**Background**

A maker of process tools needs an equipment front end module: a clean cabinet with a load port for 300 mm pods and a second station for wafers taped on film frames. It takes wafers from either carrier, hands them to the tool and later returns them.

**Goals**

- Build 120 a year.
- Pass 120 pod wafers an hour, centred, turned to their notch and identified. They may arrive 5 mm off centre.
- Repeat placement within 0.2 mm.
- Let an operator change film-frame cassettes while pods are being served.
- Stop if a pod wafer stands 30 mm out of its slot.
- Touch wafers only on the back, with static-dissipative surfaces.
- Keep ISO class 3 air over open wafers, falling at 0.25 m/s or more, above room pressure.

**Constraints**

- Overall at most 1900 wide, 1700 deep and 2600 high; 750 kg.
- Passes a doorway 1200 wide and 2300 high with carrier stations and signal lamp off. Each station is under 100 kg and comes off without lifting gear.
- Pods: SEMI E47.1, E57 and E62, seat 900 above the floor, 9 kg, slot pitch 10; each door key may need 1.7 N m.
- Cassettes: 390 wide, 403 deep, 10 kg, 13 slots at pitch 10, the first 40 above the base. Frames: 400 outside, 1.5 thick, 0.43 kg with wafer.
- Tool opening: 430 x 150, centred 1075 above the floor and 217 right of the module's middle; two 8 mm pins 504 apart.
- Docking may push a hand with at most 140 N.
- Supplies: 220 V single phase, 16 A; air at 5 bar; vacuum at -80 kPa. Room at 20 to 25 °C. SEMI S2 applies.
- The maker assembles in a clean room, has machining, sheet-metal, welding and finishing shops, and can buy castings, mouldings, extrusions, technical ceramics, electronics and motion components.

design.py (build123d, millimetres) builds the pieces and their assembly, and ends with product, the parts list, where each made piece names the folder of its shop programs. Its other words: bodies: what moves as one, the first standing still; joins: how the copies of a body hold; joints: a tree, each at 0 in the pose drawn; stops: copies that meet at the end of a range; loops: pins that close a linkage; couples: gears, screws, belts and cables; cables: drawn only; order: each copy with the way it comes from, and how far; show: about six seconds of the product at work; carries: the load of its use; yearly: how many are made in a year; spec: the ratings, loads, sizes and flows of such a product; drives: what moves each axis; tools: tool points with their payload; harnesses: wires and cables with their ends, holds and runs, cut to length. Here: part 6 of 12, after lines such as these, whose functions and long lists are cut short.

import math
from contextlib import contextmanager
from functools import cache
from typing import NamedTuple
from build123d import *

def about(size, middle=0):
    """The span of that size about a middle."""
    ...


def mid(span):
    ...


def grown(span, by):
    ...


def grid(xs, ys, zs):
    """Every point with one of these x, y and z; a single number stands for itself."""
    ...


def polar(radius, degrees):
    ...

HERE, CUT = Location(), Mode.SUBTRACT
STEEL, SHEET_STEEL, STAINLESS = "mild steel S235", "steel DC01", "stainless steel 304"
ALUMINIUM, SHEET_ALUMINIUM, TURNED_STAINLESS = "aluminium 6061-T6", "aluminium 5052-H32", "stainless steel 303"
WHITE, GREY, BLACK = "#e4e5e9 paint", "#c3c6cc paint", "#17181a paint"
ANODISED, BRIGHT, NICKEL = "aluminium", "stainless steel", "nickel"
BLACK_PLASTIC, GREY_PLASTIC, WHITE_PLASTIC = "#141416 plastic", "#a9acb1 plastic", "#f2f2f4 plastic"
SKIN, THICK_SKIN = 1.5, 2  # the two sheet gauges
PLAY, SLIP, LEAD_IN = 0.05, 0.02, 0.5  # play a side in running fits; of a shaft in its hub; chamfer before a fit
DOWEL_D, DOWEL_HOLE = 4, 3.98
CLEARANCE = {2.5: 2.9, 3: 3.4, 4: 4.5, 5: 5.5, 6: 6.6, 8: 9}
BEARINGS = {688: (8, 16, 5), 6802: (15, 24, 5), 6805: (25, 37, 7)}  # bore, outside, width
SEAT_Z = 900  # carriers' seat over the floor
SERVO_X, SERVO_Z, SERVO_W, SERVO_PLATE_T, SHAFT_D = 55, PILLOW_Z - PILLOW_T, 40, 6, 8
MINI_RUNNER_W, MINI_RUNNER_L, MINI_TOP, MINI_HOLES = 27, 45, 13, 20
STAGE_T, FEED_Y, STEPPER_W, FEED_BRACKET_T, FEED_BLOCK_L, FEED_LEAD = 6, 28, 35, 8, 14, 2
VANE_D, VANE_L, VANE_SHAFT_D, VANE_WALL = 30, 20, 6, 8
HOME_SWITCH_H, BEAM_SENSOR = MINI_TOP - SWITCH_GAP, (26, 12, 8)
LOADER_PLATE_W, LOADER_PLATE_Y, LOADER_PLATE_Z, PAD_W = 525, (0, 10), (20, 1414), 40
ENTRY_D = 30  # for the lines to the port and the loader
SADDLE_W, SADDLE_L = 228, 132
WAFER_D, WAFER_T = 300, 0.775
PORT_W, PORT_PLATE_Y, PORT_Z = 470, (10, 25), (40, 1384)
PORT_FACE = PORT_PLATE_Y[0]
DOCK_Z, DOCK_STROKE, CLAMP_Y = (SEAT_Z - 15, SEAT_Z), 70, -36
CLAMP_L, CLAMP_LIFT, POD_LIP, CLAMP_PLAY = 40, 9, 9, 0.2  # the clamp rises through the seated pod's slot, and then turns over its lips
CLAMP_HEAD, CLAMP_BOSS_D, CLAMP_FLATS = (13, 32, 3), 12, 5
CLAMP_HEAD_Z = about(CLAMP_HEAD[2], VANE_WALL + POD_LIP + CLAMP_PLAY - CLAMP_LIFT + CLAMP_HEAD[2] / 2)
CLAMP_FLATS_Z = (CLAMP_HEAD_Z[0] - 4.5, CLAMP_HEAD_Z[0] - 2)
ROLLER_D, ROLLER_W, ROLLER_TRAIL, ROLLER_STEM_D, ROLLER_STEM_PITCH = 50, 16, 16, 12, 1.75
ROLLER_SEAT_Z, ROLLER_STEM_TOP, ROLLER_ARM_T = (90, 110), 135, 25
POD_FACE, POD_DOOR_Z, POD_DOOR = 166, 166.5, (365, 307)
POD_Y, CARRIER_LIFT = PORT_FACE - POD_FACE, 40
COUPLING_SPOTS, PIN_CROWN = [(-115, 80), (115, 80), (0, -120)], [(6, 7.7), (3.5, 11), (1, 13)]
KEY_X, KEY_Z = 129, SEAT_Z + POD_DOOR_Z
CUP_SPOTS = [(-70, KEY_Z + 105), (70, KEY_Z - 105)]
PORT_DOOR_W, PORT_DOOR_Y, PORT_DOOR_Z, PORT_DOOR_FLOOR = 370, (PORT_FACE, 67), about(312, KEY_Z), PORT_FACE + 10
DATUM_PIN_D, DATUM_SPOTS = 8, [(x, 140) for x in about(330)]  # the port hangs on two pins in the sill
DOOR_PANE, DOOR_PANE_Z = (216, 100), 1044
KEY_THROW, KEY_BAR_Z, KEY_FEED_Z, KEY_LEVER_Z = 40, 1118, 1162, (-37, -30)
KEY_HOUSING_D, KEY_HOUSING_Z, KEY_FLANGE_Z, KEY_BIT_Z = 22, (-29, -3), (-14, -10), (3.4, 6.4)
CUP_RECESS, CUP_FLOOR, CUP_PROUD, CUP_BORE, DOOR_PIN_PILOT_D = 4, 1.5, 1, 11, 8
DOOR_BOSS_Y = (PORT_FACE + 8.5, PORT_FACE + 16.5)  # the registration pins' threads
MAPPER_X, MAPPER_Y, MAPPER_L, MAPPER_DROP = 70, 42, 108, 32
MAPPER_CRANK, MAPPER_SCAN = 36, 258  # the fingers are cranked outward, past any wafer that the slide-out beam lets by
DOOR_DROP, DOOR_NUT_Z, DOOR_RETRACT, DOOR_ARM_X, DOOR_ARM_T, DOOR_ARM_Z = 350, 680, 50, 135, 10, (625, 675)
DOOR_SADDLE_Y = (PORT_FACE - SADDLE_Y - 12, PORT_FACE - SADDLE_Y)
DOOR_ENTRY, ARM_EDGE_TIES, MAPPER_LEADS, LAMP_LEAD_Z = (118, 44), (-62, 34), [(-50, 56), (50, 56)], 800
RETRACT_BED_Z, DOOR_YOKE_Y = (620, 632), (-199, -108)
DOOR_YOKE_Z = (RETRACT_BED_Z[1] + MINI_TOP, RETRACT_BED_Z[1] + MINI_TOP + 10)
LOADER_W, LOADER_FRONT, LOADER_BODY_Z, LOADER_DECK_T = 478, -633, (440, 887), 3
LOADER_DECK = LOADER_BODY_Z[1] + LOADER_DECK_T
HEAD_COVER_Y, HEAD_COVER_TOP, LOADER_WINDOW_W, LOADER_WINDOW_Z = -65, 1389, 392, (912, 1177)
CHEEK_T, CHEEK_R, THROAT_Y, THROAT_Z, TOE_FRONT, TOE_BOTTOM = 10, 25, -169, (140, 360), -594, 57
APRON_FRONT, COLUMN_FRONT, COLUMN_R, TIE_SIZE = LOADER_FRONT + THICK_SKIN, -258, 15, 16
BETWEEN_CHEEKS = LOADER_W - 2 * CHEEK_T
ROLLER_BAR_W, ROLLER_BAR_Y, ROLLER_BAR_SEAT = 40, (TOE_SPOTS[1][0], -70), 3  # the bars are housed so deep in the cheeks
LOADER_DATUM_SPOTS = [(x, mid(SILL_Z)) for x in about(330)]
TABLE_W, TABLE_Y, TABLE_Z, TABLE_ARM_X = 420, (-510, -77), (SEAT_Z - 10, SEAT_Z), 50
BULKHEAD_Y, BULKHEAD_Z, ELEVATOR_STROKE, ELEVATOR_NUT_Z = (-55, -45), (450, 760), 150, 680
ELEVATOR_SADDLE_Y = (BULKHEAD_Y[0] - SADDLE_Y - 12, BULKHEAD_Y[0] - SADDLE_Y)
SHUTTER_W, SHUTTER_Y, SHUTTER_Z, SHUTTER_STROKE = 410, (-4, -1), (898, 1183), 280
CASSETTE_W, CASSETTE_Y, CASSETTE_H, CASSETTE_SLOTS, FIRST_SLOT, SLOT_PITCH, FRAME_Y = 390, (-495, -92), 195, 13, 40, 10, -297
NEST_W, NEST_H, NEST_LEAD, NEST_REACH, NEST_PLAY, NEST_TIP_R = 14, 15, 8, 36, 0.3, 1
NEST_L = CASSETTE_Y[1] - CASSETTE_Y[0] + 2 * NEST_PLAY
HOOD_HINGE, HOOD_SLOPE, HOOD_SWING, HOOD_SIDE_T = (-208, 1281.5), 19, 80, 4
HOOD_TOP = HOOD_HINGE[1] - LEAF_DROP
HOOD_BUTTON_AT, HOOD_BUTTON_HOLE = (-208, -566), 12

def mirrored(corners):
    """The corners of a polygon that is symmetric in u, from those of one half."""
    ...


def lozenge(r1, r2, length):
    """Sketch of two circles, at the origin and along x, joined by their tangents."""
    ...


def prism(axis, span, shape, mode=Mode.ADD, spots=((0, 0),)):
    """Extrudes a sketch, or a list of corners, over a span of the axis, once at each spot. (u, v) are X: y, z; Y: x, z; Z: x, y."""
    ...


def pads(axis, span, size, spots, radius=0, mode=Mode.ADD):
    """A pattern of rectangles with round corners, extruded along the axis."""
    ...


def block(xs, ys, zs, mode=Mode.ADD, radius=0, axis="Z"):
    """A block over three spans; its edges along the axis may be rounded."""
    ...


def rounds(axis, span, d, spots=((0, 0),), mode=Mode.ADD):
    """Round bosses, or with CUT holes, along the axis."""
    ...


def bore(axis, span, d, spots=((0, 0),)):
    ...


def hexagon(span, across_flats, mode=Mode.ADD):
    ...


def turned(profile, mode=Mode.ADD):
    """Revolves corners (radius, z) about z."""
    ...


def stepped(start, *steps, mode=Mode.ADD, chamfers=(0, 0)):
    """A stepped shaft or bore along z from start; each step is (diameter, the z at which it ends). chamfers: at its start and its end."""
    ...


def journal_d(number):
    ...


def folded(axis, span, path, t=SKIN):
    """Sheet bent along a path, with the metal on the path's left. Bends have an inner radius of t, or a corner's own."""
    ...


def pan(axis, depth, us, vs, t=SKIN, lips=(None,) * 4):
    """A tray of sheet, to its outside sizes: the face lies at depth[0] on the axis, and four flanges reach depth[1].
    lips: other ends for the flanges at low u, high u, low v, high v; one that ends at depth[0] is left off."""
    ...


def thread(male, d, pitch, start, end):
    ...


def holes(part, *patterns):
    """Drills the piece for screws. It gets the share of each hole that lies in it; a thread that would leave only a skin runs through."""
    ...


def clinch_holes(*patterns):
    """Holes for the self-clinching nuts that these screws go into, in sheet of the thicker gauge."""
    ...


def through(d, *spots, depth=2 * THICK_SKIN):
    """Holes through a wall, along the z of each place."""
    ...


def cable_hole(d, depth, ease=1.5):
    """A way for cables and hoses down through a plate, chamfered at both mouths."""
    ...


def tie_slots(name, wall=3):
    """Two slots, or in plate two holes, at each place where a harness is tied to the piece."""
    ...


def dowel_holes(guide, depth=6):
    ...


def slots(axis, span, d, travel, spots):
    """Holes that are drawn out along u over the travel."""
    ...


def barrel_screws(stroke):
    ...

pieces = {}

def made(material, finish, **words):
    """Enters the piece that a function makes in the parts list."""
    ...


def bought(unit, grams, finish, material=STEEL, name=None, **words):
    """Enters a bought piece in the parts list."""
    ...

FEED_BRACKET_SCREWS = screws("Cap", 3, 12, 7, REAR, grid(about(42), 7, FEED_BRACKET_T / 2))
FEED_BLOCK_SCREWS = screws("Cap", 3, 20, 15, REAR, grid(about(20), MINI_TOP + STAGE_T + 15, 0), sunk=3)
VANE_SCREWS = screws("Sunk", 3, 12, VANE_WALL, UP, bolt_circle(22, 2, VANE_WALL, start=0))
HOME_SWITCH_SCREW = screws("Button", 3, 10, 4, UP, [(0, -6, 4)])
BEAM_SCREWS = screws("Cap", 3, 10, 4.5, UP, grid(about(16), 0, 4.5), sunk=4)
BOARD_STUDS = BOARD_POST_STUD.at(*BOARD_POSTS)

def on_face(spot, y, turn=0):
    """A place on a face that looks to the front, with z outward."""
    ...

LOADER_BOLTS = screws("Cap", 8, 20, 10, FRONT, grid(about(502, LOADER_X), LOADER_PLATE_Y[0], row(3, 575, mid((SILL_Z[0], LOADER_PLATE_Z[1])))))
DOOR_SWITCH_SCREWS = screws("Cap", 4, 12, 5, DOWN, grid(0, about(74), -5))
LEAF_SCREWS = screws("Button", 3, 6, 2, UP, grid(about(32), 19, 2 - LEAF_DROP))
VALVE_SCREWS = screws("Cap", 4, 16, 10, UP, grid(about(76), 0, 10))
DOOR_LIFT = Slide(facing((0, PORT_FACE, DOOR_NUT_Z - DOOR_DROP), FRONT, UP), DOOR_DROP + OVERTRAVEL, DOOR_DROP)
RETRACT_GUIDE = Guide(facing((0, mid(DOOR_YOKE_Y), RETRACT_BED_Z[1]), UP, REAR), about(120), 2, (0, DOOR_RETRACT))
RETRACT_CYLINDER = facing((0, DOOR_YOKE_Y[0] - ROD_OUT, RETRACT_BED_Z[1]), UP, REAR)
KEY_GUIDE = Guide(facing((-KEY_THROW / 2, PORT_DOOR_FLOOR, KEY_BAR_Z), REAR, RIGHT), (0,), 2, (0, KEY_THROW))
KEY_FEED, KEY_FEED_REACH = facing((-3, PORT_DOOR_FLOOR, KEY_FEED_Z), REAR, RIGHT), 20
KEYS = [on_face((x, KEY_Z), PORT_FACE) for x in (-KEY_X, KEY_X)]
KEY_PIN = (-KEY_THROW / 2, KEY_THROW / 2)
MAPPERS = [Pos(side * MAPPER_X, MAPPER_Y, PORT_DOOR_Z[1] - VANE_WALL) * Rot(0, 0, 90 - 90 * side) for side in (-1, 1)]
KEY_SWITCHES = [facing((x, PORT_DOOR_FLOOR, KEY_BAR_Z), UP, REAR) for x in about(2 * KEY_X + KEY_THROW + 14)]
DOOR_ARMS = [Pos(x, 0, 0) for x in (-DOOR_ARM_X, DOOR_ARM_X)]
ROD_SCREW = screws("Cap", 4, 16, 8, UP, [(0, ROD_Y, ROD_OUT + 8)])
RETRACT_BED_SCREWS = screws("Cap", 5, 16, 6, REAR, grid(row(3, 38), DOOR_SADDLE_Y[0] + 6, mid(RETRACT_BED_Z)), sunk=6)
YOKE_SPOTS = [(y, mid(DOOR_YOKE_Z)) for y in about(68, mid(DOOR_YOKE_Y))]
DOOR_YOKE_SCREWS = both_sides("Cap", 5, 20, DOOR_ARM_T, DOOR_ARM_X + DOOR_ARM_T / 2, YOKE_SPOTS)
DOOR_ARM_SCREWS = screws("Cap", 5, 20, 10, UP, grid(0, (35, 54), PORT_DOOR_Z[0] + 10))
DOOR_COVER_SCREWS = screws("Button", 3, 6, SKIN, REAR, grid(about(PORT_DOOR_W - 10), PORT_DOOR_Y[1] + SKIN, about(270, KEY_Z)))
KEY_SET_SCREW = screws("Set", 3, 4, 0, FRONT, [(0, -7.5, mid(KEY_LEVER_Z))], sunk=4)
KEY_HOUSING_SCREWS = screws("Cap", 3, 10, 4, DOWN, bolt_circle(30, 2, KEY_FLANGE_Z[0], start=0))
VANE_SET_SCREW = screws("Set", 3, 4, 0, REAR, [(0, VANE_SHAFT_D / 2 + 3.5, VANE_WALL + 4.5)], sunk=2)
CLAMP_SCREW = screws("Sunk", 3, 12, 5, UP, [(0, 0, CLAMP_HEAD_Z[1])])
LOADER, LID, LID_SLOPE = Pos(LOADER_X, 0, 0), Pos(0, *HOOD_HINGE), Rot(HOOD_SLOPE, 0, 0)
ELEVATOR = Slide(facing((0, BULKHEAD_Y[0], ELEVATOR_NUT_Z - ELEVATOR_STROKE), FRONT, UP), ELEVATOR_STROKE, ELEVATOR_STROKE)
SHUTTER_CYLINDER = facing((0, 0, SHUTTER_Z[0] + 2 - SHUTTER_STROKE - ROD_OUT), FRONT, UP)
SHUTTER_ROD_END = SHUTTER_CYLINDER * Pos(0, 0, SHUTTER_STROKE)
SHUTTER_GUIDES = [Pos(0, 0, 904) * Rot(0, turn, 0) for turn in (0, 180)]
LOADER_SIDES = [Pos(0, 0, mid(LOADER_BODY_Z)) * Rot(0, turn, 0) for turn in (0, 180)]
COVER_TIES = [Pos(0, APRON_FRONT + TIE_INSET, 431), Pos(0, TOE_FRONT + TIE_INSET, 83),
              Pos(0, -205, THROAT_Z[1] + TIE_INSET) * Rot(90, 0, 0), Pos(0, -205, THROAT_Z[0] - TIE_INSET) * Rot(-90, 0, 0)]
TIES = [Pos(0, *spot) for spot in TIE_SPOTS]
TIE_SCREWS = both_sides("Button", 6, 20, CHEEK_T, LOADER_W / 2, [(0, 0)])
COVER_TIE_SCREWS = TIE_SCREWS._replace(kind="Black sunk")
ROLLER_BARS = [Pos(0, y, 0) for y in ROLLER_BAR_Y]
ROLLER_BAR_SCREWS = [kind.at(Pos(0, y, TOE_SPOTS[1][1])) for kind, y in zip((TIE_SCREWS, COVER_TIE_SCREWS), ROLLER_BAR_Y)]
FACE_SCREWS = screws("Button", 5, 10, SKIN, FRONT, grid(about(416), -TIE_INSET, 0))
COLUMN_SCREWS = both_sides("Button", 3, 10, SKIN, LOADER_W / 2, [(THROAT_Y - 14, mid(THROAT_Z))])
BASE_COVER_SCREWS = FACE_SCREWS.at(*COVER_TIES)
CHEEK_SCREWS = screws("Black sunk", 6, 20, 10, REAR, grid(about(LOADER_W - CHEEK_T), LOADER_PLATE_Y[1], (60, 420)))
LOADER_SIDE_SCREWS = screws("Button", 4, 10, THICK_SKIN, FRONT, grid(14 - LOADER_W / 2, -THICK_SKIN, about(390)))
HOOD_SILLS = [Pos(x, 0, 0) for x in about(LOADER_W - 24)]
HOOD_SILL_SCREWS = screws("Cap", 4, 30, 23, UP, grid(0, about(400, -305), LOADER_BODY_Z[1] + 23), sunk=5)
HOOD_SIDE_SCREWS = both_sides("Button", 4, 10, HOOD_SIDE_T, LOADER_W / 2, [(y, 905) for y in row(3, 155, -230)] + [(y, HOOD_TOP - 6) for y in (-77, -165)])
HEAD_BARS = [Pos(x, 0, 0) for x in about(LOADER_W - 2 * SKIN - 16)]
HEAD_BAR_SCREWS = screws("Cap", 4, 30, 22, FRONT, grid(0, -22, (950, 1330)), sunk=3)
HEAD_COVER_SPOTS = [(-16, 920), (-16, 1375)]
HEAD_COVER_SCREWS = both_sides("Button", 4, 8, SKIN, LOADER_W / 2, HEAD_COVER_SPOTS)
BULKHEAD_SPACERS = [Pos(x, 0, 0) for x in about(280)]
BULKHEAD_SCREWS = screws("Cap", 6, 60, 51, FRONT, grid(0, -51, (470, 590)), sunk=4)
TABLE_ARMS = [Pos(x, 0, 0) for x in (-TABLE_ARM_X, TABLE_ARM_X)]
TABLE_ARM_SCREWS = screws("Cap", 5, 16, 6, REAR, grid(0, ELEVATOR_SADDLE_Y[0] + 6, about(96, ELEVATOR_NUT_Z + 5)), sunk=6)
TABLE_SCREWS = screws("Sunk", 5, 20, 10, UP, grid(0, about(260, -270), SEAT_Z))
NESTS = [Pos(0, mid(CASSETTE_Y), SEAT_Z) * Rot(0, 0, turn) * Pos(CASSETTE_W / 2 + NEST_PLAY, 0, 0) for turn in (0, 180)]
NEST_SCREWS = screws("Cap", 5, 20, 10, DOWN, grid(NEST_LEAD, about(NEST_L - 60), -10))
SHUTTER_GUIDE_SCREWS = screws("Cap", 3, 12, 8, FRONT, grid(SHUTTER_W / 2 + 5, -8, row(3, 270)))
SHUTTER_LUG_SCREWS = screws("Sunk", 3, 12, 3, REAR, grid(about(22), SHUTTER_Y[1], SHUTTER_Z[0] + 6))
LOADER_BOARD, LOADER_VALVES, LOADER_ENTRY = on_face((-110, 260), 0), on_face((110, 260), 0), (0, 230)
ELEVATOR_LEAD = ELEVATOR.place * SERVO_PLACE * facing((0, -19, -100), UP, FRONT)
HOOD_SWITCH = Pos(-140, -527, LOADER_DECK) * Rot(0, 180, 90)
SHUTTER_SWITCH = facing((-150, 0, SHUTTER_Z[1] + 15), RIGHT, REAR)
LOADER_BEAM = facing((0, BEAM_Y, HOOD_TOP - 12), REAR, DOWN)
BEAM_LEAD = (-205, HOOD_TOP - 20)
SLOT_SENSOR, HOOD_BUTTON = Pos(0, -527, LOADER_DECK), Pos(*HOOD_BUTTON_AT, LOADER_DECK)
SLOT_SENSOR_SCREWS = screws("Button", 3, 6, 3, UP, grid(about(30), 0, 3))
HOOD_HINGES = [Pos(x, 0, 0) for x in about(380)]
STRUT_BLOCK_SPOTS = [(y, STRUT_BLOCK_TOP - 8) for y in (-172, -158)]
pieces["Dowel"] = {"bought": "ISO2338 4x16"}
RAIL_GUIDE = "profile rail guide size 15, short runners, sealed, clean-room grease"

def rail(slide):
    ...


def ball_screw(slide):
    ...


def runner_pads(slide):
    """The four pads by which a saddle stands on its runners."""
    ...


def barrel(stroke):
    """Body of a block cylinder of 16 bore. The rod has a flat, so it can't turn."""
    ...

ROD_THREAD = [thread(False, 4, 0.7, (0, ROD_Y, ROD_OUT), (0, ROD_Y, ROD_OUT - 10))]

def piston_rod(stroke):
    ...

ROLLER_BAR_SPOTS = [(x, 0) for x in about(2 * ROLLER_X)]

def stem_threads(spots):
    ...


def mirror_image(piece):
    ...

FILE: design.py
pieces["Dock plate"]["threads"] = [thread(False, 8, 1.25, (x, POD_Y + y, DOCK_Z[1]), (x, POD_Y + y, DOCK_Z[0])) for x, y in COUPLING_SPOTS]


@made("stainless steel 440C", BRIGHT, threads=[thread(True, 8, 1.25, (0, 0, -3), (0, 0, -13))])
def make_coupling_pin():
    """SEMI E57 kinematic coupling pin; shims under it set its height."""
    with BuildPart() as part:
        with BuildSketch(Plane.XZ):
            with BuildLine():
                Polyline(PIN_CROWN[-1], (0, PIN_CROWN[-1][1]), (0, -13), (3.1, -13), (4, -12.1), (4, -3), (3.1, -3), (3.1, 0), (PIN_CROWN[0][0], 0), PIN_CROWN[0])
                ThreePointArc(*PIN_CROWN)
            make_face()
        revolve(axis=Axis.Z)
        block(about(8), about(1.6), (-13, -11), CUT)  # slot for a screwdriver
    return part.part


@bought("plunger switch M8, 24 V", 9, BRIGHT, STAINLESS, threads=[thread(True, 8, 1.25, (0, 0, -4), (0, 0, -10))])
def make_seat_sensor():
    with BuildPart() as part:
        stepped(-22, (7, -10), (8, -4), (4, 0))
        hexagon((-15, -10), 10)
    return part.part


SWING_CLAMP = "pneumatic swing-clamp cylinder, 12 bore: 9 of straight stroke, then a flat turn of 90 degrees, 40 N at 5 bar, with two position switches"


@bought(SWING_CLAMP, 70, ANODISED, ALUMINIUM, threads=VANE_SCREWS.threads())
def make_clamp_barrel():
    with BuildPart() as part:
        rounds("Z", (-CLAMP_L, 0), VANE_D)
        stepped(-24 - CLAMP_LIFT, (12 + 2 * PLAY, -15), (VANE_SHAFT_D + 2 * PLAY, 0), mode=CUT)
        holes(part, VANE_SCREWS)
    return part.part


@bought(SWING_CLAMP, 4, BRIGHT, STAINLESS)
def make_clamp_piston():
    with BuildPart() as part:
        rounds("Z", about(6, -18 - CLAMP_LIFT), 12)
        bore("Z", about(6, -18 - CLAMP_LIFT), VANE_SHAFT_D + 2 * PLAY)
    return part.part


@bought(SWING_CLAMP, 11, BRIGHT, STAINLESS, threads=CLAMP_SCREW.threads())
def make_clamp_rod():
    with BuildPart() as part:
        stepped(-24 - CLAMP_LIFT, (9, -21 - CLAMP_LIFT - PLAY), (VANE_SHAFT_D, CLAMP_FLATS_Z[1]))
        pads("Z", grown(CLAMP_FLATS_Z, 0.5), (1, VANE_SHAFT_D), [(x, 0) for x in about(CLAMP_FLATS + 1)], mode=CUT)
        holes(part, CLAMP_SCREW)
    return part.part


@made(TURNED_STAINLESS, BRIGHT)
def make_pod_clamp():
    """Turns over the lips of the pod's SEMI E47.1 retaining pocket. Released, it lies below the pod."""
    (width, length, _), (under, top), foot, r = CLAMP_HEAD, CLAMP_HEAD_Z, CLAMP_FLATS_Z[0], CLAMP_BOSS_D / 2
    with BuildPart() as part:
        turned([(0, foot), (r, foot), (r, under), (length / 2 - 3, under), (length / 2, under + 1), (length / 2, top - LEAD_IN), (length / 2 - LEAD_IN, top), (0, top)])
        block(about(width), about(2 * length), (foot, top), Mode.INTERSECT)
        block(about(CLAMP_FLATS + PLAY), about(length), CLAMP_FLATS_Z, CUT)
        holes(part, CLAMP_SCREW)
    return part.part



@bought(RAIL_GUIDE, 710, BRIGHT)
def make_door_lift_rail():
    return rail(DOOR_LIFT)


@bought("ball screw 16x10, 352 stroke", 650, BRIGHT)
def make_door_lift_screw():
    return ball_screw(DOOR_LIFT)


@made(ALUMINIUM, ANODISED)
def make_door_saddle():
    with BuildPart() as part:
        block(about(SADDLE_W), DOOR_SADDLE_Y, about(SADDLE_L, DOOR_NUT_Z))
        runner_pads(DOOR_LIFT)
        holes(part, RETRACT_BED_SCREWS, *DOOR_LIFT.saddle_screws())
    return part.part


@made(ALUMINIUM, ANODISED)
def make_retract_bed():
    with BuildPart() as part:
        prism("Z", RETRACT_BED_Z, mirrored([(95, DOOR_SADDLE_Y[0]), (95, -208, 5), (25, -221, 10), (25, -294, 5)]))
        dowel_holes(RETRACT_GUIDE)
        tie_slots("Retract bed", 12)
        holes(part, RETRACT_BED_SCREWS, RETRACT_GUIDE.base_screws(), barrel_screws(DOOR_RETRACT).at(RETRACT_CYLINDER))
    return part.part


RETRACT_UNIT = "air cylinder 16 x 50, non-rotating, with two position switches"


@bought(RETRACT_UNIT, 170, ANODISED, ALUMINIUM)
def make_retract_barrel():
    return barrel(DOOR_RETRACT)


@bought(RETRACT_UNIT, 35, BRIGHT, STAINLESS, threads=ROD_THREAD)
def make_retract_rod():
    return piston_rod(DOOR_RETRACT)


@made(ALUMINIUM, ANODISED)
def make_door_yoke():
    with BuildPart() as part:
        block(about(2 * DOOR_ARM_X - DOOR_ARM_T), DOOR_YOKE_Y, DOOR_YOKE_Z)
        block(about(40), (DOOR_YOKE_Y[0] + 8, DOOR_YOKE_Y[1] - 20), DOOR_YOKE_Z, CUT, radius=6)
        holes(part, DOOR_YOKE_SCREWS, ROD_SCREW.at(RETRACT_CYLINDER), RETRACT_GUIDE.stage_screws(sunk=4))
    return part.part


@made(ALUMINIUM, ANODISED)
def make_door_arm():
    (bottom, top), front, (near, far) = DOOR_ARM_Z, DOOR_YOKE_Y[0], (PORT_PLATE_Y[1] + 2, PORT_DOOR_Y[1] - 2)
    with BuildPart() as part:
        prism("X", about(DOOR_ARM_T), [(front, bottom, 5), (far, bottom, 20), (far, PORT_DOOR_Z[0]), (near, PORT_DOOR_Z[0]), (near, top, 6), (front, top, 5)])
        bore("X", about(DOOR_ARM_T), CLEARANCE[5], YOKE_SPOTS + [(y, bottom + 7) for y in ARM_EDGE_TIES])
        tie_slots("Door arm", DOOR_ARM_T)
        holes(part, DOOR_ARM_SCREWS)
    return part.part


@made(ALUMINIUM, "#8b8e93 paint", threads=[thread(False, 6, 1, *grid(x, DOOR_BOSS_Y, z)) for x, z in CUP_SPOTS])
def make_port_door():
    (bottom, top), keys = PORT_DOOR_Z, [(-KEY_X, KEY_Z), (KEY_X, KEY_Z)]
    wall, boss = (PORT_FACE, PORT_DOOR_FLOOR), DOOR_BOSS_Y
    with BuildPart() as part:
        block(about(PORT_DOOR_W), PORT_DOOR_Y, PORT_DOOR_Z, radius=8, axis="Y")
        block(about(PORT_DOOR_W - 20), (PORT_DOOR_FLOOR, PORT_DOOR_Y[1]), (bottom + 10, top - VANE_WALL), CUT, radius=12, axis="Y")
        pads("Y", (PORT_FACE, PORT_FACE + 3), DOOR_PANE, [(0, DOOR_PANE_Z)], 3, CUT)
        pads("Y", wall, [size - 12 for size in DOOR_PANE], [(0, DOOR_PANE_Z)], 9, CUT)
        bore("Y", (PORT_FACE, PORT_FACE + CUP_RECESS), 39, CUP_SPOTS)
        rounds("Y", boss, 16, CUP_SPOTS)
        bore("Y", (PORT_FACE, boss[0]), DOOR_PIN_PILOT_D, CUP_SPOTS)
        bore("Y", boss, 6, CUP_SPOTS)  # M6
        bore("Y", wall, 19, keys)
        bore("Y", (PORT_FACE + 2.5, PORT_DOOR_FLOOR), KEY_HOUSING_D, keys)
        bore("Z", (top - VANE_WALL, top), VANE_SHAFT_D + 1, [(-MAPPER_X, MAPPER_Y), (MAPPER_X, MAPPER_Y)])
        for x, y in MAPPER_LEADS:
            block(about(4, x), (y - 2, PORT_DOOR_Y[1]), (top - VANE_WALL, top), CUT)
        bore("Z", (bottom, bottom + 10), 20, [DOOR_ENTRY])
        dowel_holes(KEY_GUIDE)
        holes(part, DOOR_ARM_SCREWS.at(*DOOR_ARMS), DOOR_COVER_SCREWS, KEY_GUIDE.base_screws(), FEED_BRACKET_SCREWS.at(KEY_FEED), VANE_SCREWS.at(*MAPPERS),
              HOME_SWITCH_SCREW.at(*KEY_SWITCHES), KEY_HOUSING_SCREWS.at(*KEYS))
    return part.part


@made("PC ESD", "#1f2124 plastic")
def make_port_door_pane():
    with BuildPart() as part:
        pads("Z", (-3, 0), [size - 0.4 for size in DOOR_PANE], [(0, 0)], 3)
    return part.part


@made(SHEET_ALUMINIUM, ANODISED)
def make_port_door_cover():
    ys = (PORT_DOOR_Y[1], PORT_DOOR_Y[1] + SKIN)
    with BuildPart() as part:
        block(about(PORT_DOOR_W), ys, PORT_DOOR_Z, radius=8, axis="Y")
        pads("Y", ys, [size - 12 for size in DOOR_PANE], [(0, DOOR_PANE_Z)], 9, CUT)
        holes(part, DOOR_COVER_SCREWS)
    return part.part


@bought("flat suction cup 35, conductive silicone", 3, "black rubber", "silicone")
def make_suction_cup():
    """Drawn free: its lip stands proud of the door's face, and the pod's door presses it back."""
    r, floor = CUP_BORE / 2, CUP_FLOOR - CUP_RECESS
    with BuildPart() as part:
        turned([(r, -CUP_RECESS), (12, -CUP_RECESS), (17.5, CUP_PROUD), (15, CUP_PROUD), (10, floor), (r, floor)])
    return part.part


@made(TURNED_STAINLESS, "blackened steel", threads=[thread(True, 6, 1, (0, 0, -9.8), (0, 0, -20))])
def make_door_pin():
    """SEMI E62 registration pin. Its pilot sits in a reamed hole and its shoulder on the door's metal; the flange squeezes the cup's floor by a fifth."""
    flange, seat, pilot = 0.8 * CUP_FLOOR - CUP_RECESS, CUP_BORE / 2, (DOOR_PIN_PILOT_D - SLIP) / 2
    with BuildPart() as part:
        turned([(0, 11), (2.5, 11), (4.5, 8), (4.5, -1.5), (8, -1.5), (8, flange), (seat, flange), (seat, -CUP_RECESS), (pilot, -CUP_RECESS), (pilot, -7.5), (pilot - 0.3, -7.8),
                (2.3, -7.8), (2.3, -9.8), (3, -9.8), (3, -19.3), (2.3, -20), (0, -20)])
        stepped(-20, (3, -12), (2, 0.5), mode=CUT)  # the vacuum tube is bonded in its mouth
        bore("X", about(9), 1.2, [(0, -0.7)])
        block(about(20), about(14), (-20, 11), Mode.INTERSECT)  # flats for a spanner
    return part.part


@made("stainless steel 17-4PH", "blackened steel")
def make_latch_key():
    """SEMI E62 latch key. Its bit turns 0.4 behind the skin of the pod's door, and is bevelled under its tips."""
    (rear, front), (under, top) = KEY_HOUSING_Z, KEY_BIT_Z
    with BuildPart() as part:
        stepped(KEY_LEVER_Z[0], (SHAFT_D - SLIP, rear), (journal_d(688), front), (10, -2), (18, -0.2), (5, under), chamfers=(0.3, 0))
        stepped(under, (13, top), chamfers=(LEAD_IN, LEAD_IN))
        pads("Z", KEY_BIT_Z, (6, 14), [(-5, 0), (5, 0)], mode=CUT)
        block(about(SHAFT_D), (-SHAFT_D, 0.5 - SHAFT_D / 2), KEY_LEVER_Z, CUT)
    return part.part


KEY_BEARINGS, KEY_RING_D = "flanged bearing unit 22 x 26 with two 688ZZ ball bearings and their spacer, 8 bore", 10.4


def key_rings(play=0, mode=Mode.ADD):
    (rear, front), width = KEY_HOUSING_Z, BEARINGS[688][2] - play
    stepped(rear, (KEY_RING_D + 2 * play, rear + width), (12 + 2 * play, front - width), (KEY_RING_D + 2 * play, front), mode=mode)


@bought(KEY_BEARINGS, 30, ANODISED, ALUMINIUM)
def make_key_housing():
    """Its two bearings lie 21 apart, the rear one in the plane of the bar's push."""
    rear, front = KEY_HOUSING_Z
    with BuildPart() as part:
        stepped(rear, (KEY_HOUSING_D, KEY_FLANGE_Z[0]), (38, KEY_FLANGE_Z[1]), (KEY_HOUSING_D - SLIP, front), chamfers=(LEAD_IN, LEAD_IN))
        key_rings(PLAY, CUT)
        for z in KEY_HOUSING_Z:
            bore("Z", about(0.6, z), 14)  # the shields stand back
        holes(part, KEY_HOUSING_SCREWS)
    return part.part


@bought(KEY_BEARINGS, 10, BRIGHT)
def make_key_rings():
    """The two inner rings, and the spacer between them."""
    with BuildPart() as part:
        key_rings()
        bore("Z", KEY_HOUSING_Z, BEARINGS[688][0])
    return part.part


@made(ALUMINIUM, ANODISED)
def make_key_lever():
    with BuildPart() as part:
        prism("Z", KEY_LEVER_Z, Rot(0, 0, 135) * lozenge(10, 5, math.hypot(*KEY_PIN)))
        rounds("Z", (KEY_LEVER_Z[1], KEY_HOUSING_Z[0]), KEY_RING_D)  # bears on the inner ring
        bore("Z", (KEY_LEVER_Z[0], KEY_HOUSING_Z[0]), SHAFT_D)
        bore("Z", KEY_LEVER_Z, DOWEL_HOLE, [KEY_PIN])
        holes(part, KEY_SET_SCREW)
    return part.part


@made(STEEL, NICKEL)
def make_key_bar():
    """Its two slots swing both levers through a quarter turn. It is steel, as its ends are the flags of the two key switches."""
    ys, shift = (PORT_DOOR_FLOOR + MINI_TOP, PORT_DOOR_FLOOR + MINI_TOP + STAGE_T), KEY_PIN[0]
    (low, high), foot, tab = about(30, KEY_BAR_Z), KEY_Z + KEY_HOUSING_D / 2 + 1.5, about(16, KEY_FEED.position.X + KEY_FEED_REACH)
    half = [(KEY_X - 10, low, 3), (KEY_X - 10, foot, 3), (KEY_X + 12, foot, 3), (KEY_X + 12, high, 5)]
    corners = [(x + shift, *rest) for x, *rest in mirrored(half)]
    with BuildPart() as part:
        prism("Y", ys, [*corners[:4], (tab[1], high, 3), (tab[1], KEY_FEED_Z + 15), (tab[0], KEY_FEED_Z + 15), (tab[0], high, 3), *corners[4:]])
        pads("Y", ys, (DOWEL_D + 2 * PLAY, 16), [(x + shift, KEY_Z + 24) for x in (-KEY_X, KEY_X)], 2, CUT)
        holes(part, KEY_GUIDE.stage_screws(), FEED_BLOCK_SCREWS.at(KEY_FEED * Pos(0, 0, KEY_FEED_REACH)))
    return part.part


MAPPER_BEAM, MAPPER_KNEES = (MAPPER_L - 4, VANE_WALL + 4.5), (32, 80)


@made(ALUMINIUM, ANODISED)
def make_mapper_finger():
    """It clears a wafer that is 30 out of its seat; the slide-out beam trips at 18 to 23. Turned over, it serves the other side."""
    zs, (near, far), crank = about(8, MAPPER_BEAM[1]), MAPPER_KNEES, MAPPER_CRANK
    with BuildPart() as part:
        prism("Z", zs, [(-8, -8, 7), (8, -8, 7), (16, -4, 7), (near + 2, -4, 12), (far + 1, crank - 2, 7), (MAPPER_L, crank - 2, 1),
                        (MAPPER_L, crank + 2, 1), (far - 1, crank + 2, 12), (near - 2, 4, 7), (16, 4, 7), (8, 8, 7), (-8, 8, 7)])
        bore("Z", zs, VANE_SHAFT_D)
        bore("Y", about(4, crank), 3, [MAPPER_BEAM])  # M3
        holes(part, VANE_SET_SCREW.at(HERE, Rot(0, 0, 180)))
    return part.part


@bought("through-beam sensor head M3, 24 V, sender or receiver", 0.5, BRIGHT, STAINLESS, threads=[thread(True, 3, 0.5, (0, -3, 0), (0, 2, 0))])
def make_mapper_head():
    with BuildPart() as part:
        rounds("Y", (-3, 2), 3)
        rounds("Y", (2, 4), 5)
    return part.part


# ---- The pod on the port: a SEMI E47.1 FOUP, drawn about its wafers' axis on the seat ----

FOUP = "front-opening pod for 25 wafers of 300 mm"
POD_BODY_Z, POD_BACK, POD_WALL = (22, 308), -176, 3


@bought(FOUP, 750, WHITE_PLASTIC, "PC", prop=True)
def make_pod_base():
    pocket = [(0, CLAMP_Y - POD_Y)]
    with BuildPart() as part:
        prism("Z", (4, 9), mirrored([(175, 138, 10), (175, -70, 60), (70, POD_BACK - 4, 30)]))
        rounds("Z", (9, POD_BODY_Z[0]), 64, [(0.94 * x, 0.94 * y) for x, y in COUPLING_SPOTS])
        block(about(60), (92, 138), (9, POD_BODY_Z[0]), radius=5)
        for x, y in COUPLING_SPOTS:  # radial V grooves, apex 14.5 over the seat
            with Locations(Pos(0.94 * x, 0.94 * y, 14.5) * Rot(0, 0, math.degrees(math.atan2(y, x))) * Rot(45, 0, 0)):
                Box(48, 20, 20, align=(Align.CENTER, Align.MAX, Align.MAX), mode=CUT)
        bore("Z", (9, 15), 38, pocket)
        pads("Z", (4, 9), (17, 37), pocket, mode=CUT)
    return part.part


@bought(FOUP, 2600, "clear", "PC", prop=True)
def make_pod_shell():
    def plan(inset, front):
        return mirrored([(185 - inset, front), (185 - inset, -70 + inset / 2, 80), (75 - inset / 2, POD_BACK + inset, 30)])

    with BuildPart() as part:
        prism("Z", POD_BODY_Z, plan(0, 141))
        pads("Y", (141, POD_FACE - 0.5), (390, 321), [(0, POD_DOOR_Z)], 14)
        prism("Z", grown(POD_BODY_Z, -POD_WALL), plan(POD_WALL, 145), CUT)
        pads("Y", (145, POD_FACE), [size + 1 for size in POD_DOOR], [(0, POD_DOOR_Z)], 10, CUT)
        pads("Z", grown(POD_BODY_Z, -POD_WALL), (2, 70), [(x, -15) for x in about(304.5)])
        pads("Y", (-50, 20), (24, 1.5), [(x, 43.25 + 10 * k) for x in about(280) for k in range(25)])
    return part.part


@bought(FOUP, 330, WHITE_PLASTIC, "PC", prop=True)
def make_pod_flange():
    with BuildPart() as part:
        rounds("Z", (POD_BODY_Z[1], 317), 90)
        block(about(142), about(142), (317, 338), radius=10)
        block(about(134), about(134), (326, 338), CUT, radius=6)
        turned([(0, 314), (17, 326), (0, 326)], CUT)
    return part.part


@bought(FOUP, 300, WHITE_PLASTIC, "PC", prop=True)
def make_pod_back_plate():
    ys = (POD_BACK - 14, POD_BACK)
    with BuildPart() as part:
        prism("Y", ys, mirrored([(33, 26, 4), (33, 66, 10), (63, 100, 40), (63, 270, 60), (58, 312, 6)]))
        for low, high in ((175, 252), (85, 167)):  # card holders
            prism("X", about(130), [(ys[0], low), (ys[0] + 7, high), (ys[0], high)], CUT)
        pads("Y", (ys[0], ys[0] + 8), (56, 5), [(0, 304)], 2, CUT)
        pads("Y", (ys[0], ys[0] + 2), (36, 6), [(0, 274)], 2, CUT)
        pads("Y", (ys[0], ys[0] + 8), (6, 20), [(0, 48)], 2, CUT)
        bore("Y", (ys[0], ys[0] + 9), 12, [(x, 224) for x in about(88)])
        bore("Y", ys, 6, [(x, 113) for x in about(70)])
    return part.part


@bought("door of a front-opening pod", 620, "clear", "PC", prop=True)
def make_pod_door():
    skin = (POD_FACE - POD_WALL, POD_FACE)
    with BuildPart() as part:
        pads("Y", (POD_FACE - 20, POD_FACE), POD_DOOR, [(0, POD_DOOR_Z)], 10)
        pads("Y", (POD_FACE - 20, skin[0]), [size - 6 for size in POD_DOOR], [(0, POD_DOOR_Z)], 7, CUT)
        pads("Y", skin, (5.3, 14), [(x, POD_DOOR_Z) for x in (-KEY_X, KEY_X)], mode=CUT)
        hole, slot = [(x, z - SEAT_Z) for x, z in CUP_SPOTS]
        rounds("Y", (POD_FACE - 14, skin[0]), 15, [hole, slot])
        bore("Y", (POD_FACE - 12, POD_FACE), 9.1, [hole])
        slots("Y", (POD_FACE - 12, POD_FACE), 9.1, about(2), [slot])
    return part.part


# ---- Hooded loader ----

@made("aluminium tooling plate", WHITE)
def make_loader_plate():
    x, (bottom, top) = LOADER_PLATE_W / 2, LOADER_PLATE_Z
    with BuildPart() as part:
        prism("Y", LOADER_PLATE_Y, mirrored([(x - 30, bottom), (x, bottom + 30), (x, top, 10)]))
        block(about(LOADER_WINDOW_W), LOADER_PLATE_Y, LOADER_WINDOW_Z, CUT, radius=8, axis="Y")
        bore("Y", LOADER_PLATE_Y, DATUM_PIN_D + 2 * PLAY, LOADER_DATUM_SPOTS[:1])
        slots("Y", LOADER_PLATE_Y, DATUM_PIN_D + 2 * PLAY, about(4), LOADER_DATUM_SPOTS[1:])
        add(on_face(LOADER_ENTRY, 0) * cable_hole(ENTRY_D, LOADER_PLATE_Y[1]), mode=CUT)
        holes(part, LOADER_BOLTS.seen_from(LOADER), CHEEK_SCREWS, LOADER_SIDE_SCREWS.at(*LOADER_SIDES), HEAD_BAR_SCREWS.at(*HEAD_BARS),
              BULKHEAD_SCREWS.at(*BULKHEAD_SPACERS), SHUTTER_GUIDE_SCREWS.at(*SHUTTER_GUIDES), barrel_screws(SHUTTER_STROKE).at(SHUTTER_CYLINDER),
              BOARD_STUDS.at(LOADER_BOARD), VALVE_SCREWS.at(LOADER_VALVES), DOOR_SWITCH_SCREWS.at(SHUTTER_SWITCH))
    return part.part


@made(ALUMINIUM, BLACK)
def make_left_base_cheek():
    top, (low, high), (foot, head), lug = LOADER_BODY_Z[0], THROAT_Z, grown(THROAT_Z, -30), THROAT_Y - 24
    with BuildPart() as part:
        prism("X", (-LOADER_W / 2, -BETWEEN_CHEEKS / 2), [
            (0, top), (APRON_FRONT, top), (APRON_FRONT, high, CHEEK_R), (THROAT_Y, high, COLUMN_R), (THROAT_Y, head, 8), (lug, head, 5),
            (lug, foot, 5), (THROAT_Y, foot, 8), (THROAT_Y, low, COLUMN_R), (TOE_FRONT, low, CHEEK_R), (TOE_FRONT, TOE_BOTTOM), (0, LOADER_PLATE_Z[0])])
        block(about(2 * SKIN, -LOADER_W / 2), (lug, THROAT_Y), grown((foot, head), 10), CUT)  # the column cover lies on this lug
        slots("X", about(2 * ROLLER_BAR_SEAT, -BETWEEN_CHEEKS / 2), ROLLER_SEAT_Z[1] - ROLLER_SEAT_Z[0] + 0.3, about(ROLLER_BAR_W), [(y, mid(ROLLER_SEAT_Z)) for y in ROLLER_BAR_Y])
        holes(part, COLUMN_SCREWS, CHEEK_SCREWS, TIE_SCREWS.at(*TIES), COVER_TIE_SCREWS.at(*COVER_TIES), *ROLLER_BAR_SCREWS)
    return part.part


@made(ALUMINIUM, BLACK)
def make_right_base_cheek():
    return mirror_image(make_left_base_cheek())


@made(ALUMINIUM, ANODISED)
def make_tie_bar():
    with BuildPart() as part:
        block(about(BETWEEN_CHEEKS), about(TIE_SIZE), about(TIE_SIZE))
        holes(part, TIE_SCREWS, FACE_SCREWS)
    return part.part


@made(ALUMINIUM, ANODISED, threads=stem_threads(ROLLER_BAR_SPOTS))
def make_roller_bar():
    with BuildPart() as part:
        block(about(BETWEEN_CHEEKS + 2 * ROLLER_BAR_SEAT), about(ROLLER_BAR_W), ROLLER_SEAT_Z)
        bore("Z", ROLLER_SEAT_Z, ROLLER_STEM_D, ROLLER_BAR_SPOTS)
        holes(part, ROLLER_BAR_SCREWS[0]._replace(grip=CHEEK_T - ROLLER_BAR_SEAT).seen_from(ROLLER_BARS[0]))
    return part.part


@made(SHEET_STEEL, BLACK)
def make_loader_apron():
    with BuildPart() as part:
        folded("X", about(BETWEEN_CHEEKS - 0.6), [(APRON_FRONT, LOADER_BODY_Z[0]), (APRON_FRONT, THROAT_Z[1], CHEEK_R - SKIN), (THROAT_Y, THROAT_Z[1])])
        holes(part, BASE_COVER_SCREWS)
    return part.part


@made(SHEET_STEEL, BLACK)
def make_toe_cover():
    with BuildPart() as part:
        folded("X", about(BETWEEN_CHEEKS - 0.6), [(THROAT_Y, THROAT_Z[0]), (TOE_FRONT, THROAT_Z[0], CHEEK_R - SKIN), (TOE_FRONT, TOE_BOTTOM)])
        holes(part, BASE_COVER_SCREWS)
    return part.part


@made(SHEET_STEEL, GREY)
def make_column_cover():
    """Two screws in its sides free it, and it draws off to the front to bare the loader's board and valves."""
    x, r, zs = LOADER_W / 2, COLUMN_R - SKIN, grown(THROAT_Z, -0.5)
    with BuildPart() as part:
        folded("Z", grown(zs, -2 * SKIN), [(-x, THROAT_Y), (-x, COLUMN_FRONT, r), (x, COLUMN_FRONT, r), (x, THROAT_Y)])
        block(about(LOADER_W), (2 * COLUMN_FRONT, THROAT_Y - 0.5), grown(zs, -2 * SKIN), Mode.INTERSECT, radius=COLUMN_R, axis="X")
        folded("X", about(LOADER_W - 2 * COLUMN_R - 6), [(COLUMN_FRONT + 33, zs[1]), (COLUMN_FRONT, zs[1]), (COLUMN_FRONT, zs[0]), (COLUMN_FRONT + 33, zs[0])])
        holes(part, COLUMN_SCREWS)
    return part.part


@bought("rubber bumper 30 x 28, self-adhesive", 22, "black rubber", "rubber")
def make_toe_bumper():
    with BuildPart() as part:
        turned([(0, 0), (8, 0), (8, -18), (15, -18), (15, -30, 6), (0, -30)])
    return part.part


@made(SHEET_STEEL, GREY)
def make_loader_side():
    x = -LOADER_W / 2
    with BuildPart() as part:
        pan("X", (x, x + 22), (APRON_FRONT, 0), about(LOADER_BODY_Z[1] - LOADER_BODY_Z[0]), THICK_SKIN)
        holes(part, LOADER_SIDE_SCREWS)
        clinch_holes(*[HOOD_SILL_SCREWS.at(sill).seen_from(side) for sill, side in zip(HOOD_SILLS, LOADER_SIDES)])
    return part.part


@made(SHEET_STEEL, GREY)
def make_loader_front():
    with BuildPart() as part:
        block(about(LOADER_W), (LOADER_FRONT, APRON_FRONT), LOADER_BODY_Z)
    return part.part


@made(SHEET_ALUMINIUM, WHITE)
def make_loader_deck():
    zs = (LOADER_BODY_Z[1], LOADER_DECK)
    with BuildPart() as part:
        block(about(LOADER_W), (LOADER_FRONT, 0), zs)
        block(about(SHUTTER_W + 24), (-32, 0), zs, CUT)
        block(about(TABLE_W + 8), grown(TABLE_Y, 3), zs, CUT, radius=3)
        through(14, HOOD_SWITCH)  # its plug
        through(10, SLOT_SENSOR)  # its lead
        through(HOOD_BUTTON_HOLE, HOOD_BUTTON)
        holes(part, HOOD_SILL_SCREWS.at(*HOOD_SILLS), DOOR_SWITCH_SCREWS.at(HOOD_SWITCH), SLOT_SENSOR_SCREWS.at(SLOT_SENSOR))
    return part.part


@made(SHEET_ALUMINIUM, WHITE)
def make_head_cover():
    with BuildPart() as part:
        pan("Y", (HEAD_COVER_Y, 0), about(LOADER_W), (LOADER_DECK, HEAD_COVER_TOP), lips=(None, None, HEAD_COVER_Y, None))
        block(about(LOADER_WINDOW_W), (HEAD_COVER_Y, HEAD_COVER_Y + SKIN), LOADER_WINDOW_Z, CUT, radius=3, axis="Y")
        bore("Y", (HEAD_COVER_Y, HEAD_COVER_Y + SKIN), 16, [BEAM_LEAD])
        holes(part, HEAD_COVER_SCREWS)
    return part.part

@made(ALUMINIUM, ANODISED)
def make_head_bar():
    with BuildPart() as part:
        block(about(16), (-25, 0), (LOADER_DECK + 10, HEAD_COVER_TOP - 5))
        bore("X", about(16), 4, HEAD_COVER_SPOTS)  # M4
        holes(part, HEAD_BAR_SCREWS)
    return part.part


@made(ALUMINIUM, ANODISED)
def make_bulkhead():
    with BuildPart() as part:
        block(about(300), BULKHEAD_Y, BULKHEAD_Z)
        through(20, ELEVATOR_LEAD, depth=20)
        tie_slots("Bulkhead", 10)
        holes(part, BULKHEAD_SCREWS.at(*BULKHEAD_SPACERS), *ELEVATOR.base_screws())
    return part.part


@made(ALUMINIUM, ANODISED)
def make_bulkhead_spacer():
    with BuildPart() as part:
        block(about(20), (BULKHEAD_Y[1], 0), (BULKHEAD_Z[0], 610))
        holes(part, BULKHEAD_SCREWS)
    return part.part


@bought(RAIL_GUIDE, 420, BRIGHT)
def make_elevator_rail():
    return rail(ELEVATOR)


@bought("ball screw 16x5, 150 stroke", 340, BRIGHT)
def make_elevator_screw():
    return ball_screw(ELEVATOR)


@made(ALUMINIUM, ANODISED)
def make_elevator_saddle():
    with BuildPart() as part:
        block(about(SADDLE_W), ELEVATOR_SADDLE_Y, about(SADDLE_L, ELEVATOR_NUT_Z))
        runner_pads(ELEVATOR)
        holes(part, TABLE_ARM_SCREWS.at(*TABLE_ARMS), *ELEVATOR.saddle_screws())
    return part.part


@made(ALUMINIUM, ANODISED)
def make_table_arm():
    y, top, bottom = ELEVATOR_SADDLE_Y[0], TABLE_Z[0], ELEVATOR_NUT_Z - 60
    with BuildPart() as part:
        prism("X", about(10), [(y, bottom), (y, top), (-420, top), (-420, top - 22), (y - 25, bottom)])
        prism("X", about(10), [(y - 35, bottom + 50, 10), (y - 35, top - 30, 10), (-365, top - 30, 10)], CUT)
        tie_slots("Table arm", 10)
        holes(part, TABLE_ARM_SCREWS, TABLE_SCREWS)
    return part.part


@made(ALUMINIUM, ANODISED)
def make_cassette_table():
    with BuildPart() as part:
        block(about(TABLE_W), TABLE_Y, TABLE_Z, radius=5)
        bore("Z", TABLE_Z, 8, [(0, FRAME_Y)])  # M8
        holes(part, TABLE_SCREWS.at(*TABLE_ARMS), NEST_SCREWS.at(*NESTS))
    return part.part


@made("acetal (POM)", BLACK_PLASTIC)
def make_nest_block():
    """One round each side of the cassette. Their slopes gather it from 8 off in any direction, and lead it down to its place."""
    inside = (-2 * NEST_REACH, 0)
    with BuildPart() as part:
        block((-NEST_REACH, NEST_W), about(NEST_L + 2 * NEST_W), (0, NEST_H), radius=4)
        block(inside, about(NEST_L), (0, NEST_H), CUT)
        with BuildSketch(Plane.XY.offset(NEST_H - NEST_LEAD)) as mouth, Locations((mid(inside), 0)):
            RectangleRounded(2 * NEST_REACH, NEST_L, NEST_TIP_R)
        extrude(mouth.sketch, NEST_LEAD, taper=-45, mode=CUT)
        bore("Z", (0, NEST_H), 10, [(-2, y) for y in about(NEST_L - 4)])  # clears the cassette's corners
        holes(part, NEST_SCREWS)
    return part.part


@made(SHEET_ALUMINIUM, ANODISED)
def make_shutter():
    with BuildPart() as part:
        block(about(SHUTTER_W), SHUTTER_Y, SHUTTER_Z, radius=3, axis="Y")
        holes(part, SHUTTER_LUG_SCREWS)
    return part.part


@made(ALUMINIUM, ANODISED)
def make_shutter_lug():
    with BuildPart() as part:
        block(about(32), (-26, SHUTTER_Y[0]), (SHUTTER_Z[0] + 2, SHUTTER_Z[0] + 10))
        holes(part, SHUTTER_LUG_SCREWS, ROD_SCREW.at(SHUTTER_ROD_END))
    return part.part


@made("acetal (POM)", WHITE_PLASTIC)
def make_shutter_guide():
    x, zs = SHUTTER_W / 2, about(572)
    with BuildPart() as part:
        block((x - 6, x + 10), (-8, 0), zs)
        block((x - 6, x + 0.2), grown(SHUTTER_Y, 0.2), zs, CUT)
        holes(part, SHUTTER_GUIDE_SCREWS)
    return part.part


SHUTTER_UNIT = "air cylinder 16 x 280, non-rotating, with end lock and two position switches"


@bought(SHUTTER_UNIT, 600, ANODISED, ALUMINIUM)
def make_shutter_barrel():
    return barrel(SHUTTER_STROKE)


@bought(SHUTTER_UNIT, 120, BRIGHT, STAINLESS, threads=ROD_THREAD)
def make_shutter_rod():
    return piston_rod(SHUTTER_STROKE)


@bought("reflective laser mapping sensor 24 V", 40, BLACK_PLASTIC, "ABS")
def make_slot_sensor():
    """Counts the frames through the cassette's slit as they pass."""
    with BuildPart() as part:
        block(about(40), about(24), (0, 3), radius=2)
        block(about(20), about(24), (3, 42), radius=2)
        bore("Y", (11, 12), 8, [(0, 33)])
        holes(part, SLOT_SENSOR_SCREWS)
    return part.part


CASSETTE = "cassette with 13 taped wafers on film frames of 300 mm"


@bought(CASSETTE, 4300, "#26282b paint", ALUMINIUM, prop=True)
def make_frame_cassette():
    x, (back, mouth) = CASSETTE_W / 2, CASSETTE_Y
    with BuildPart() as part:
        prism("X", about(CASSETTE_W), [(back, 0), (mouth, 0), (mouth, CASSETTE_H - 20), (mouth - 100, CASSETTE_H - 20), (mouth - 100, CASSETTE_H), (back, CASSETTE_H)])
        block(about(CASSETTE_W + 6), about(145, FRAME_Y - 6), (116, CASSETTE_H))  # the handle and its side plates
        block(about(CASSETTE_W + 6), about(63, FRAME_Y - 6), (CASSETTE_H, CASSETTE_H + 20))
        rounds("X", about(CASSETTE_W + 6), 36, [(FRAME_Y + 12, 84)])
        prism("X", about(382), [(back + 3, 4), (mouth, 4), (mouth, CASSETTE_H - 3), (back + 3, CASSETTE_H - 3)], CUT)
        pads("Y", (FRAME_Y - 130, FRAME_Y + 130), (11, 2), [(s * (x - 9.5), FIRST_SLOT - 1 + SLOT_PITCH * k) for s in (-1, 1) for k in range(CASSETTE_SLOTS + 1)])
        block(about(41), (back, back + 3), (30, 166), CUT)
    return part.part


@bought(CASSETTE, 430 * CASSETTE_SLOTS, BRIGHT, "stainless steel 420", prop=True)
def make_film_frame():
    levels = [SLOT_PITCH * k for k in range(CASSETTE_SLOTS)]
    with BuildPart() as frame:
        rounds("Z", (0, 1.5), 400)
        block(about(380), about(380), (0, 1.5), Mode.INTERSECT)
        bore("Z", (0.2, 1.5), 350)
        rounds("Z", (0.2, 0.2 + WAFER_T), WAFER_D)
    with BuildPart() as part:
        add([Pos(0, 0, z) * frame.part for z in levels])
        rounds("Z", (0, levels[-1] + 1.5), 8, [polar(203, angle) for angle in (-45, -135)])
    return part.part


# ---- Hood ----

@made(ALUMINIUM, WHITE)
def make_hood_sill():
    with BuildPart() as part:
        block(about(16), (-538, HEAD_COVER_Y - 1), (LOADER_DECK, LOADER_DECK + 25))
        bore("X", about(16), 4, [tuple(p.position)[1:] for p in HOOD_SIDE_SCREWS.places[:3]])  # M4
        holes(part, HOOD_SILL_SCREWS)
    return part.part


@made(SHEET_ALUMINIUM, WHITE)
def make_hood_side():
    rear, front, knee = HEAD_COVER_Y - 0.5, -540, HOOD_HINGE[0] + 16
    fall = math.tan(math.radians(HOOD_SLOPE))
    xs = about(HOOD_SIDE_T)
    with BuildPart() as part:
        prism("X", xs, [(rear, LOADER_DECK), (rear, HOOD_TOP), (knee, HOOD_TOP), (front, HOOD_TOP - (knee - front) * fall), (front, LOADER_DECK)])
        prism("X", xs, side_window(0), CUT)
        bore("X", xs, CLEARANCE[4], [tuple(p.position)[1:] for p in HOOD_SIDE_SCREWS.places[:5]])
        bore("X", xs, 4, STRUT_BLOCK_SPOTS)  # M4
    return part.part


def side_window(margin):
    rear, front, knee, bottom, top = -96 + margin, -516 - margin, -190, 930 - margin, 1248 + margin
    return [(rear, bottom, 3), (rear, top, 3), (knee, top, 3), (front, top - (knee - front) * math.tan(math.radians(HOOD_SLOPE)), 3), (front, bottom, 3)]


@made("PC ESD", "clear")
def make_hood_side_pane():
    with BuildPart() as part:
        prism("X", about(3), side_window(12))
        pads("X", about(3), (26, 18), [(mid([y for y, _ in STRUT_BLOCK_SPOTS]), STRUT_BLOCK_SPOTS[0][1] + 5)], 4, CUT)  # clears the strut block's screws
    return part.part


@made(ALUMINIUM, WHITE)
def make_hood_top():
    with BuildPart() as part:
        block(about(LOADER_W - 2 * HOOD_SIDE_T), (HOOD_HINGE[0] + 6, HEAD_COVER_Y - 0.5), (HOOD_TOP - 12, HOOD_TOP))
        holes(part, BEAM_SCREWS.at(LOADER_BEAM), HOOD_SIDE_SCREWS, LEAF_SCREWS.at(*HOOD_HINGES).at(LID))
    return part.part


@bought("retro-reflective light barrier 24 V, front view, 0.5 m", 6, BLACK_PLASTIC, "PBT-GF30")
def make_hood_beam_sensor():
    """Looks down across the cassette's mouth; a frame that stands out breaks the beam and holds the elevator."""
    length, height, depth = BEAM_SENSOR
    with BuildPart() as part:
        block(about(length), about(height), (0, depth), radius=1)
        bore("Z", about(1, depth), 5)
        holes(part, BEAM_SCREWS)
    return part.part


@bought("coded safety switch with magnetic guard lock 500 N, 24 V 4 W, two safe outputs", 260, BLACK_PLASTIC, ALUMINIUM)
def make_hood_lock():
    """Holds the lid shut until the shutter is up and the elevator stands."""
    with BuildPart() as part:
        block(about(25), about(88), (-5, 0), radius=3)
        block(about(25), about(60), (-36, 0), radius=3)
        holes(part, DOOR_SWITCH_SCREWS)
    return part.part
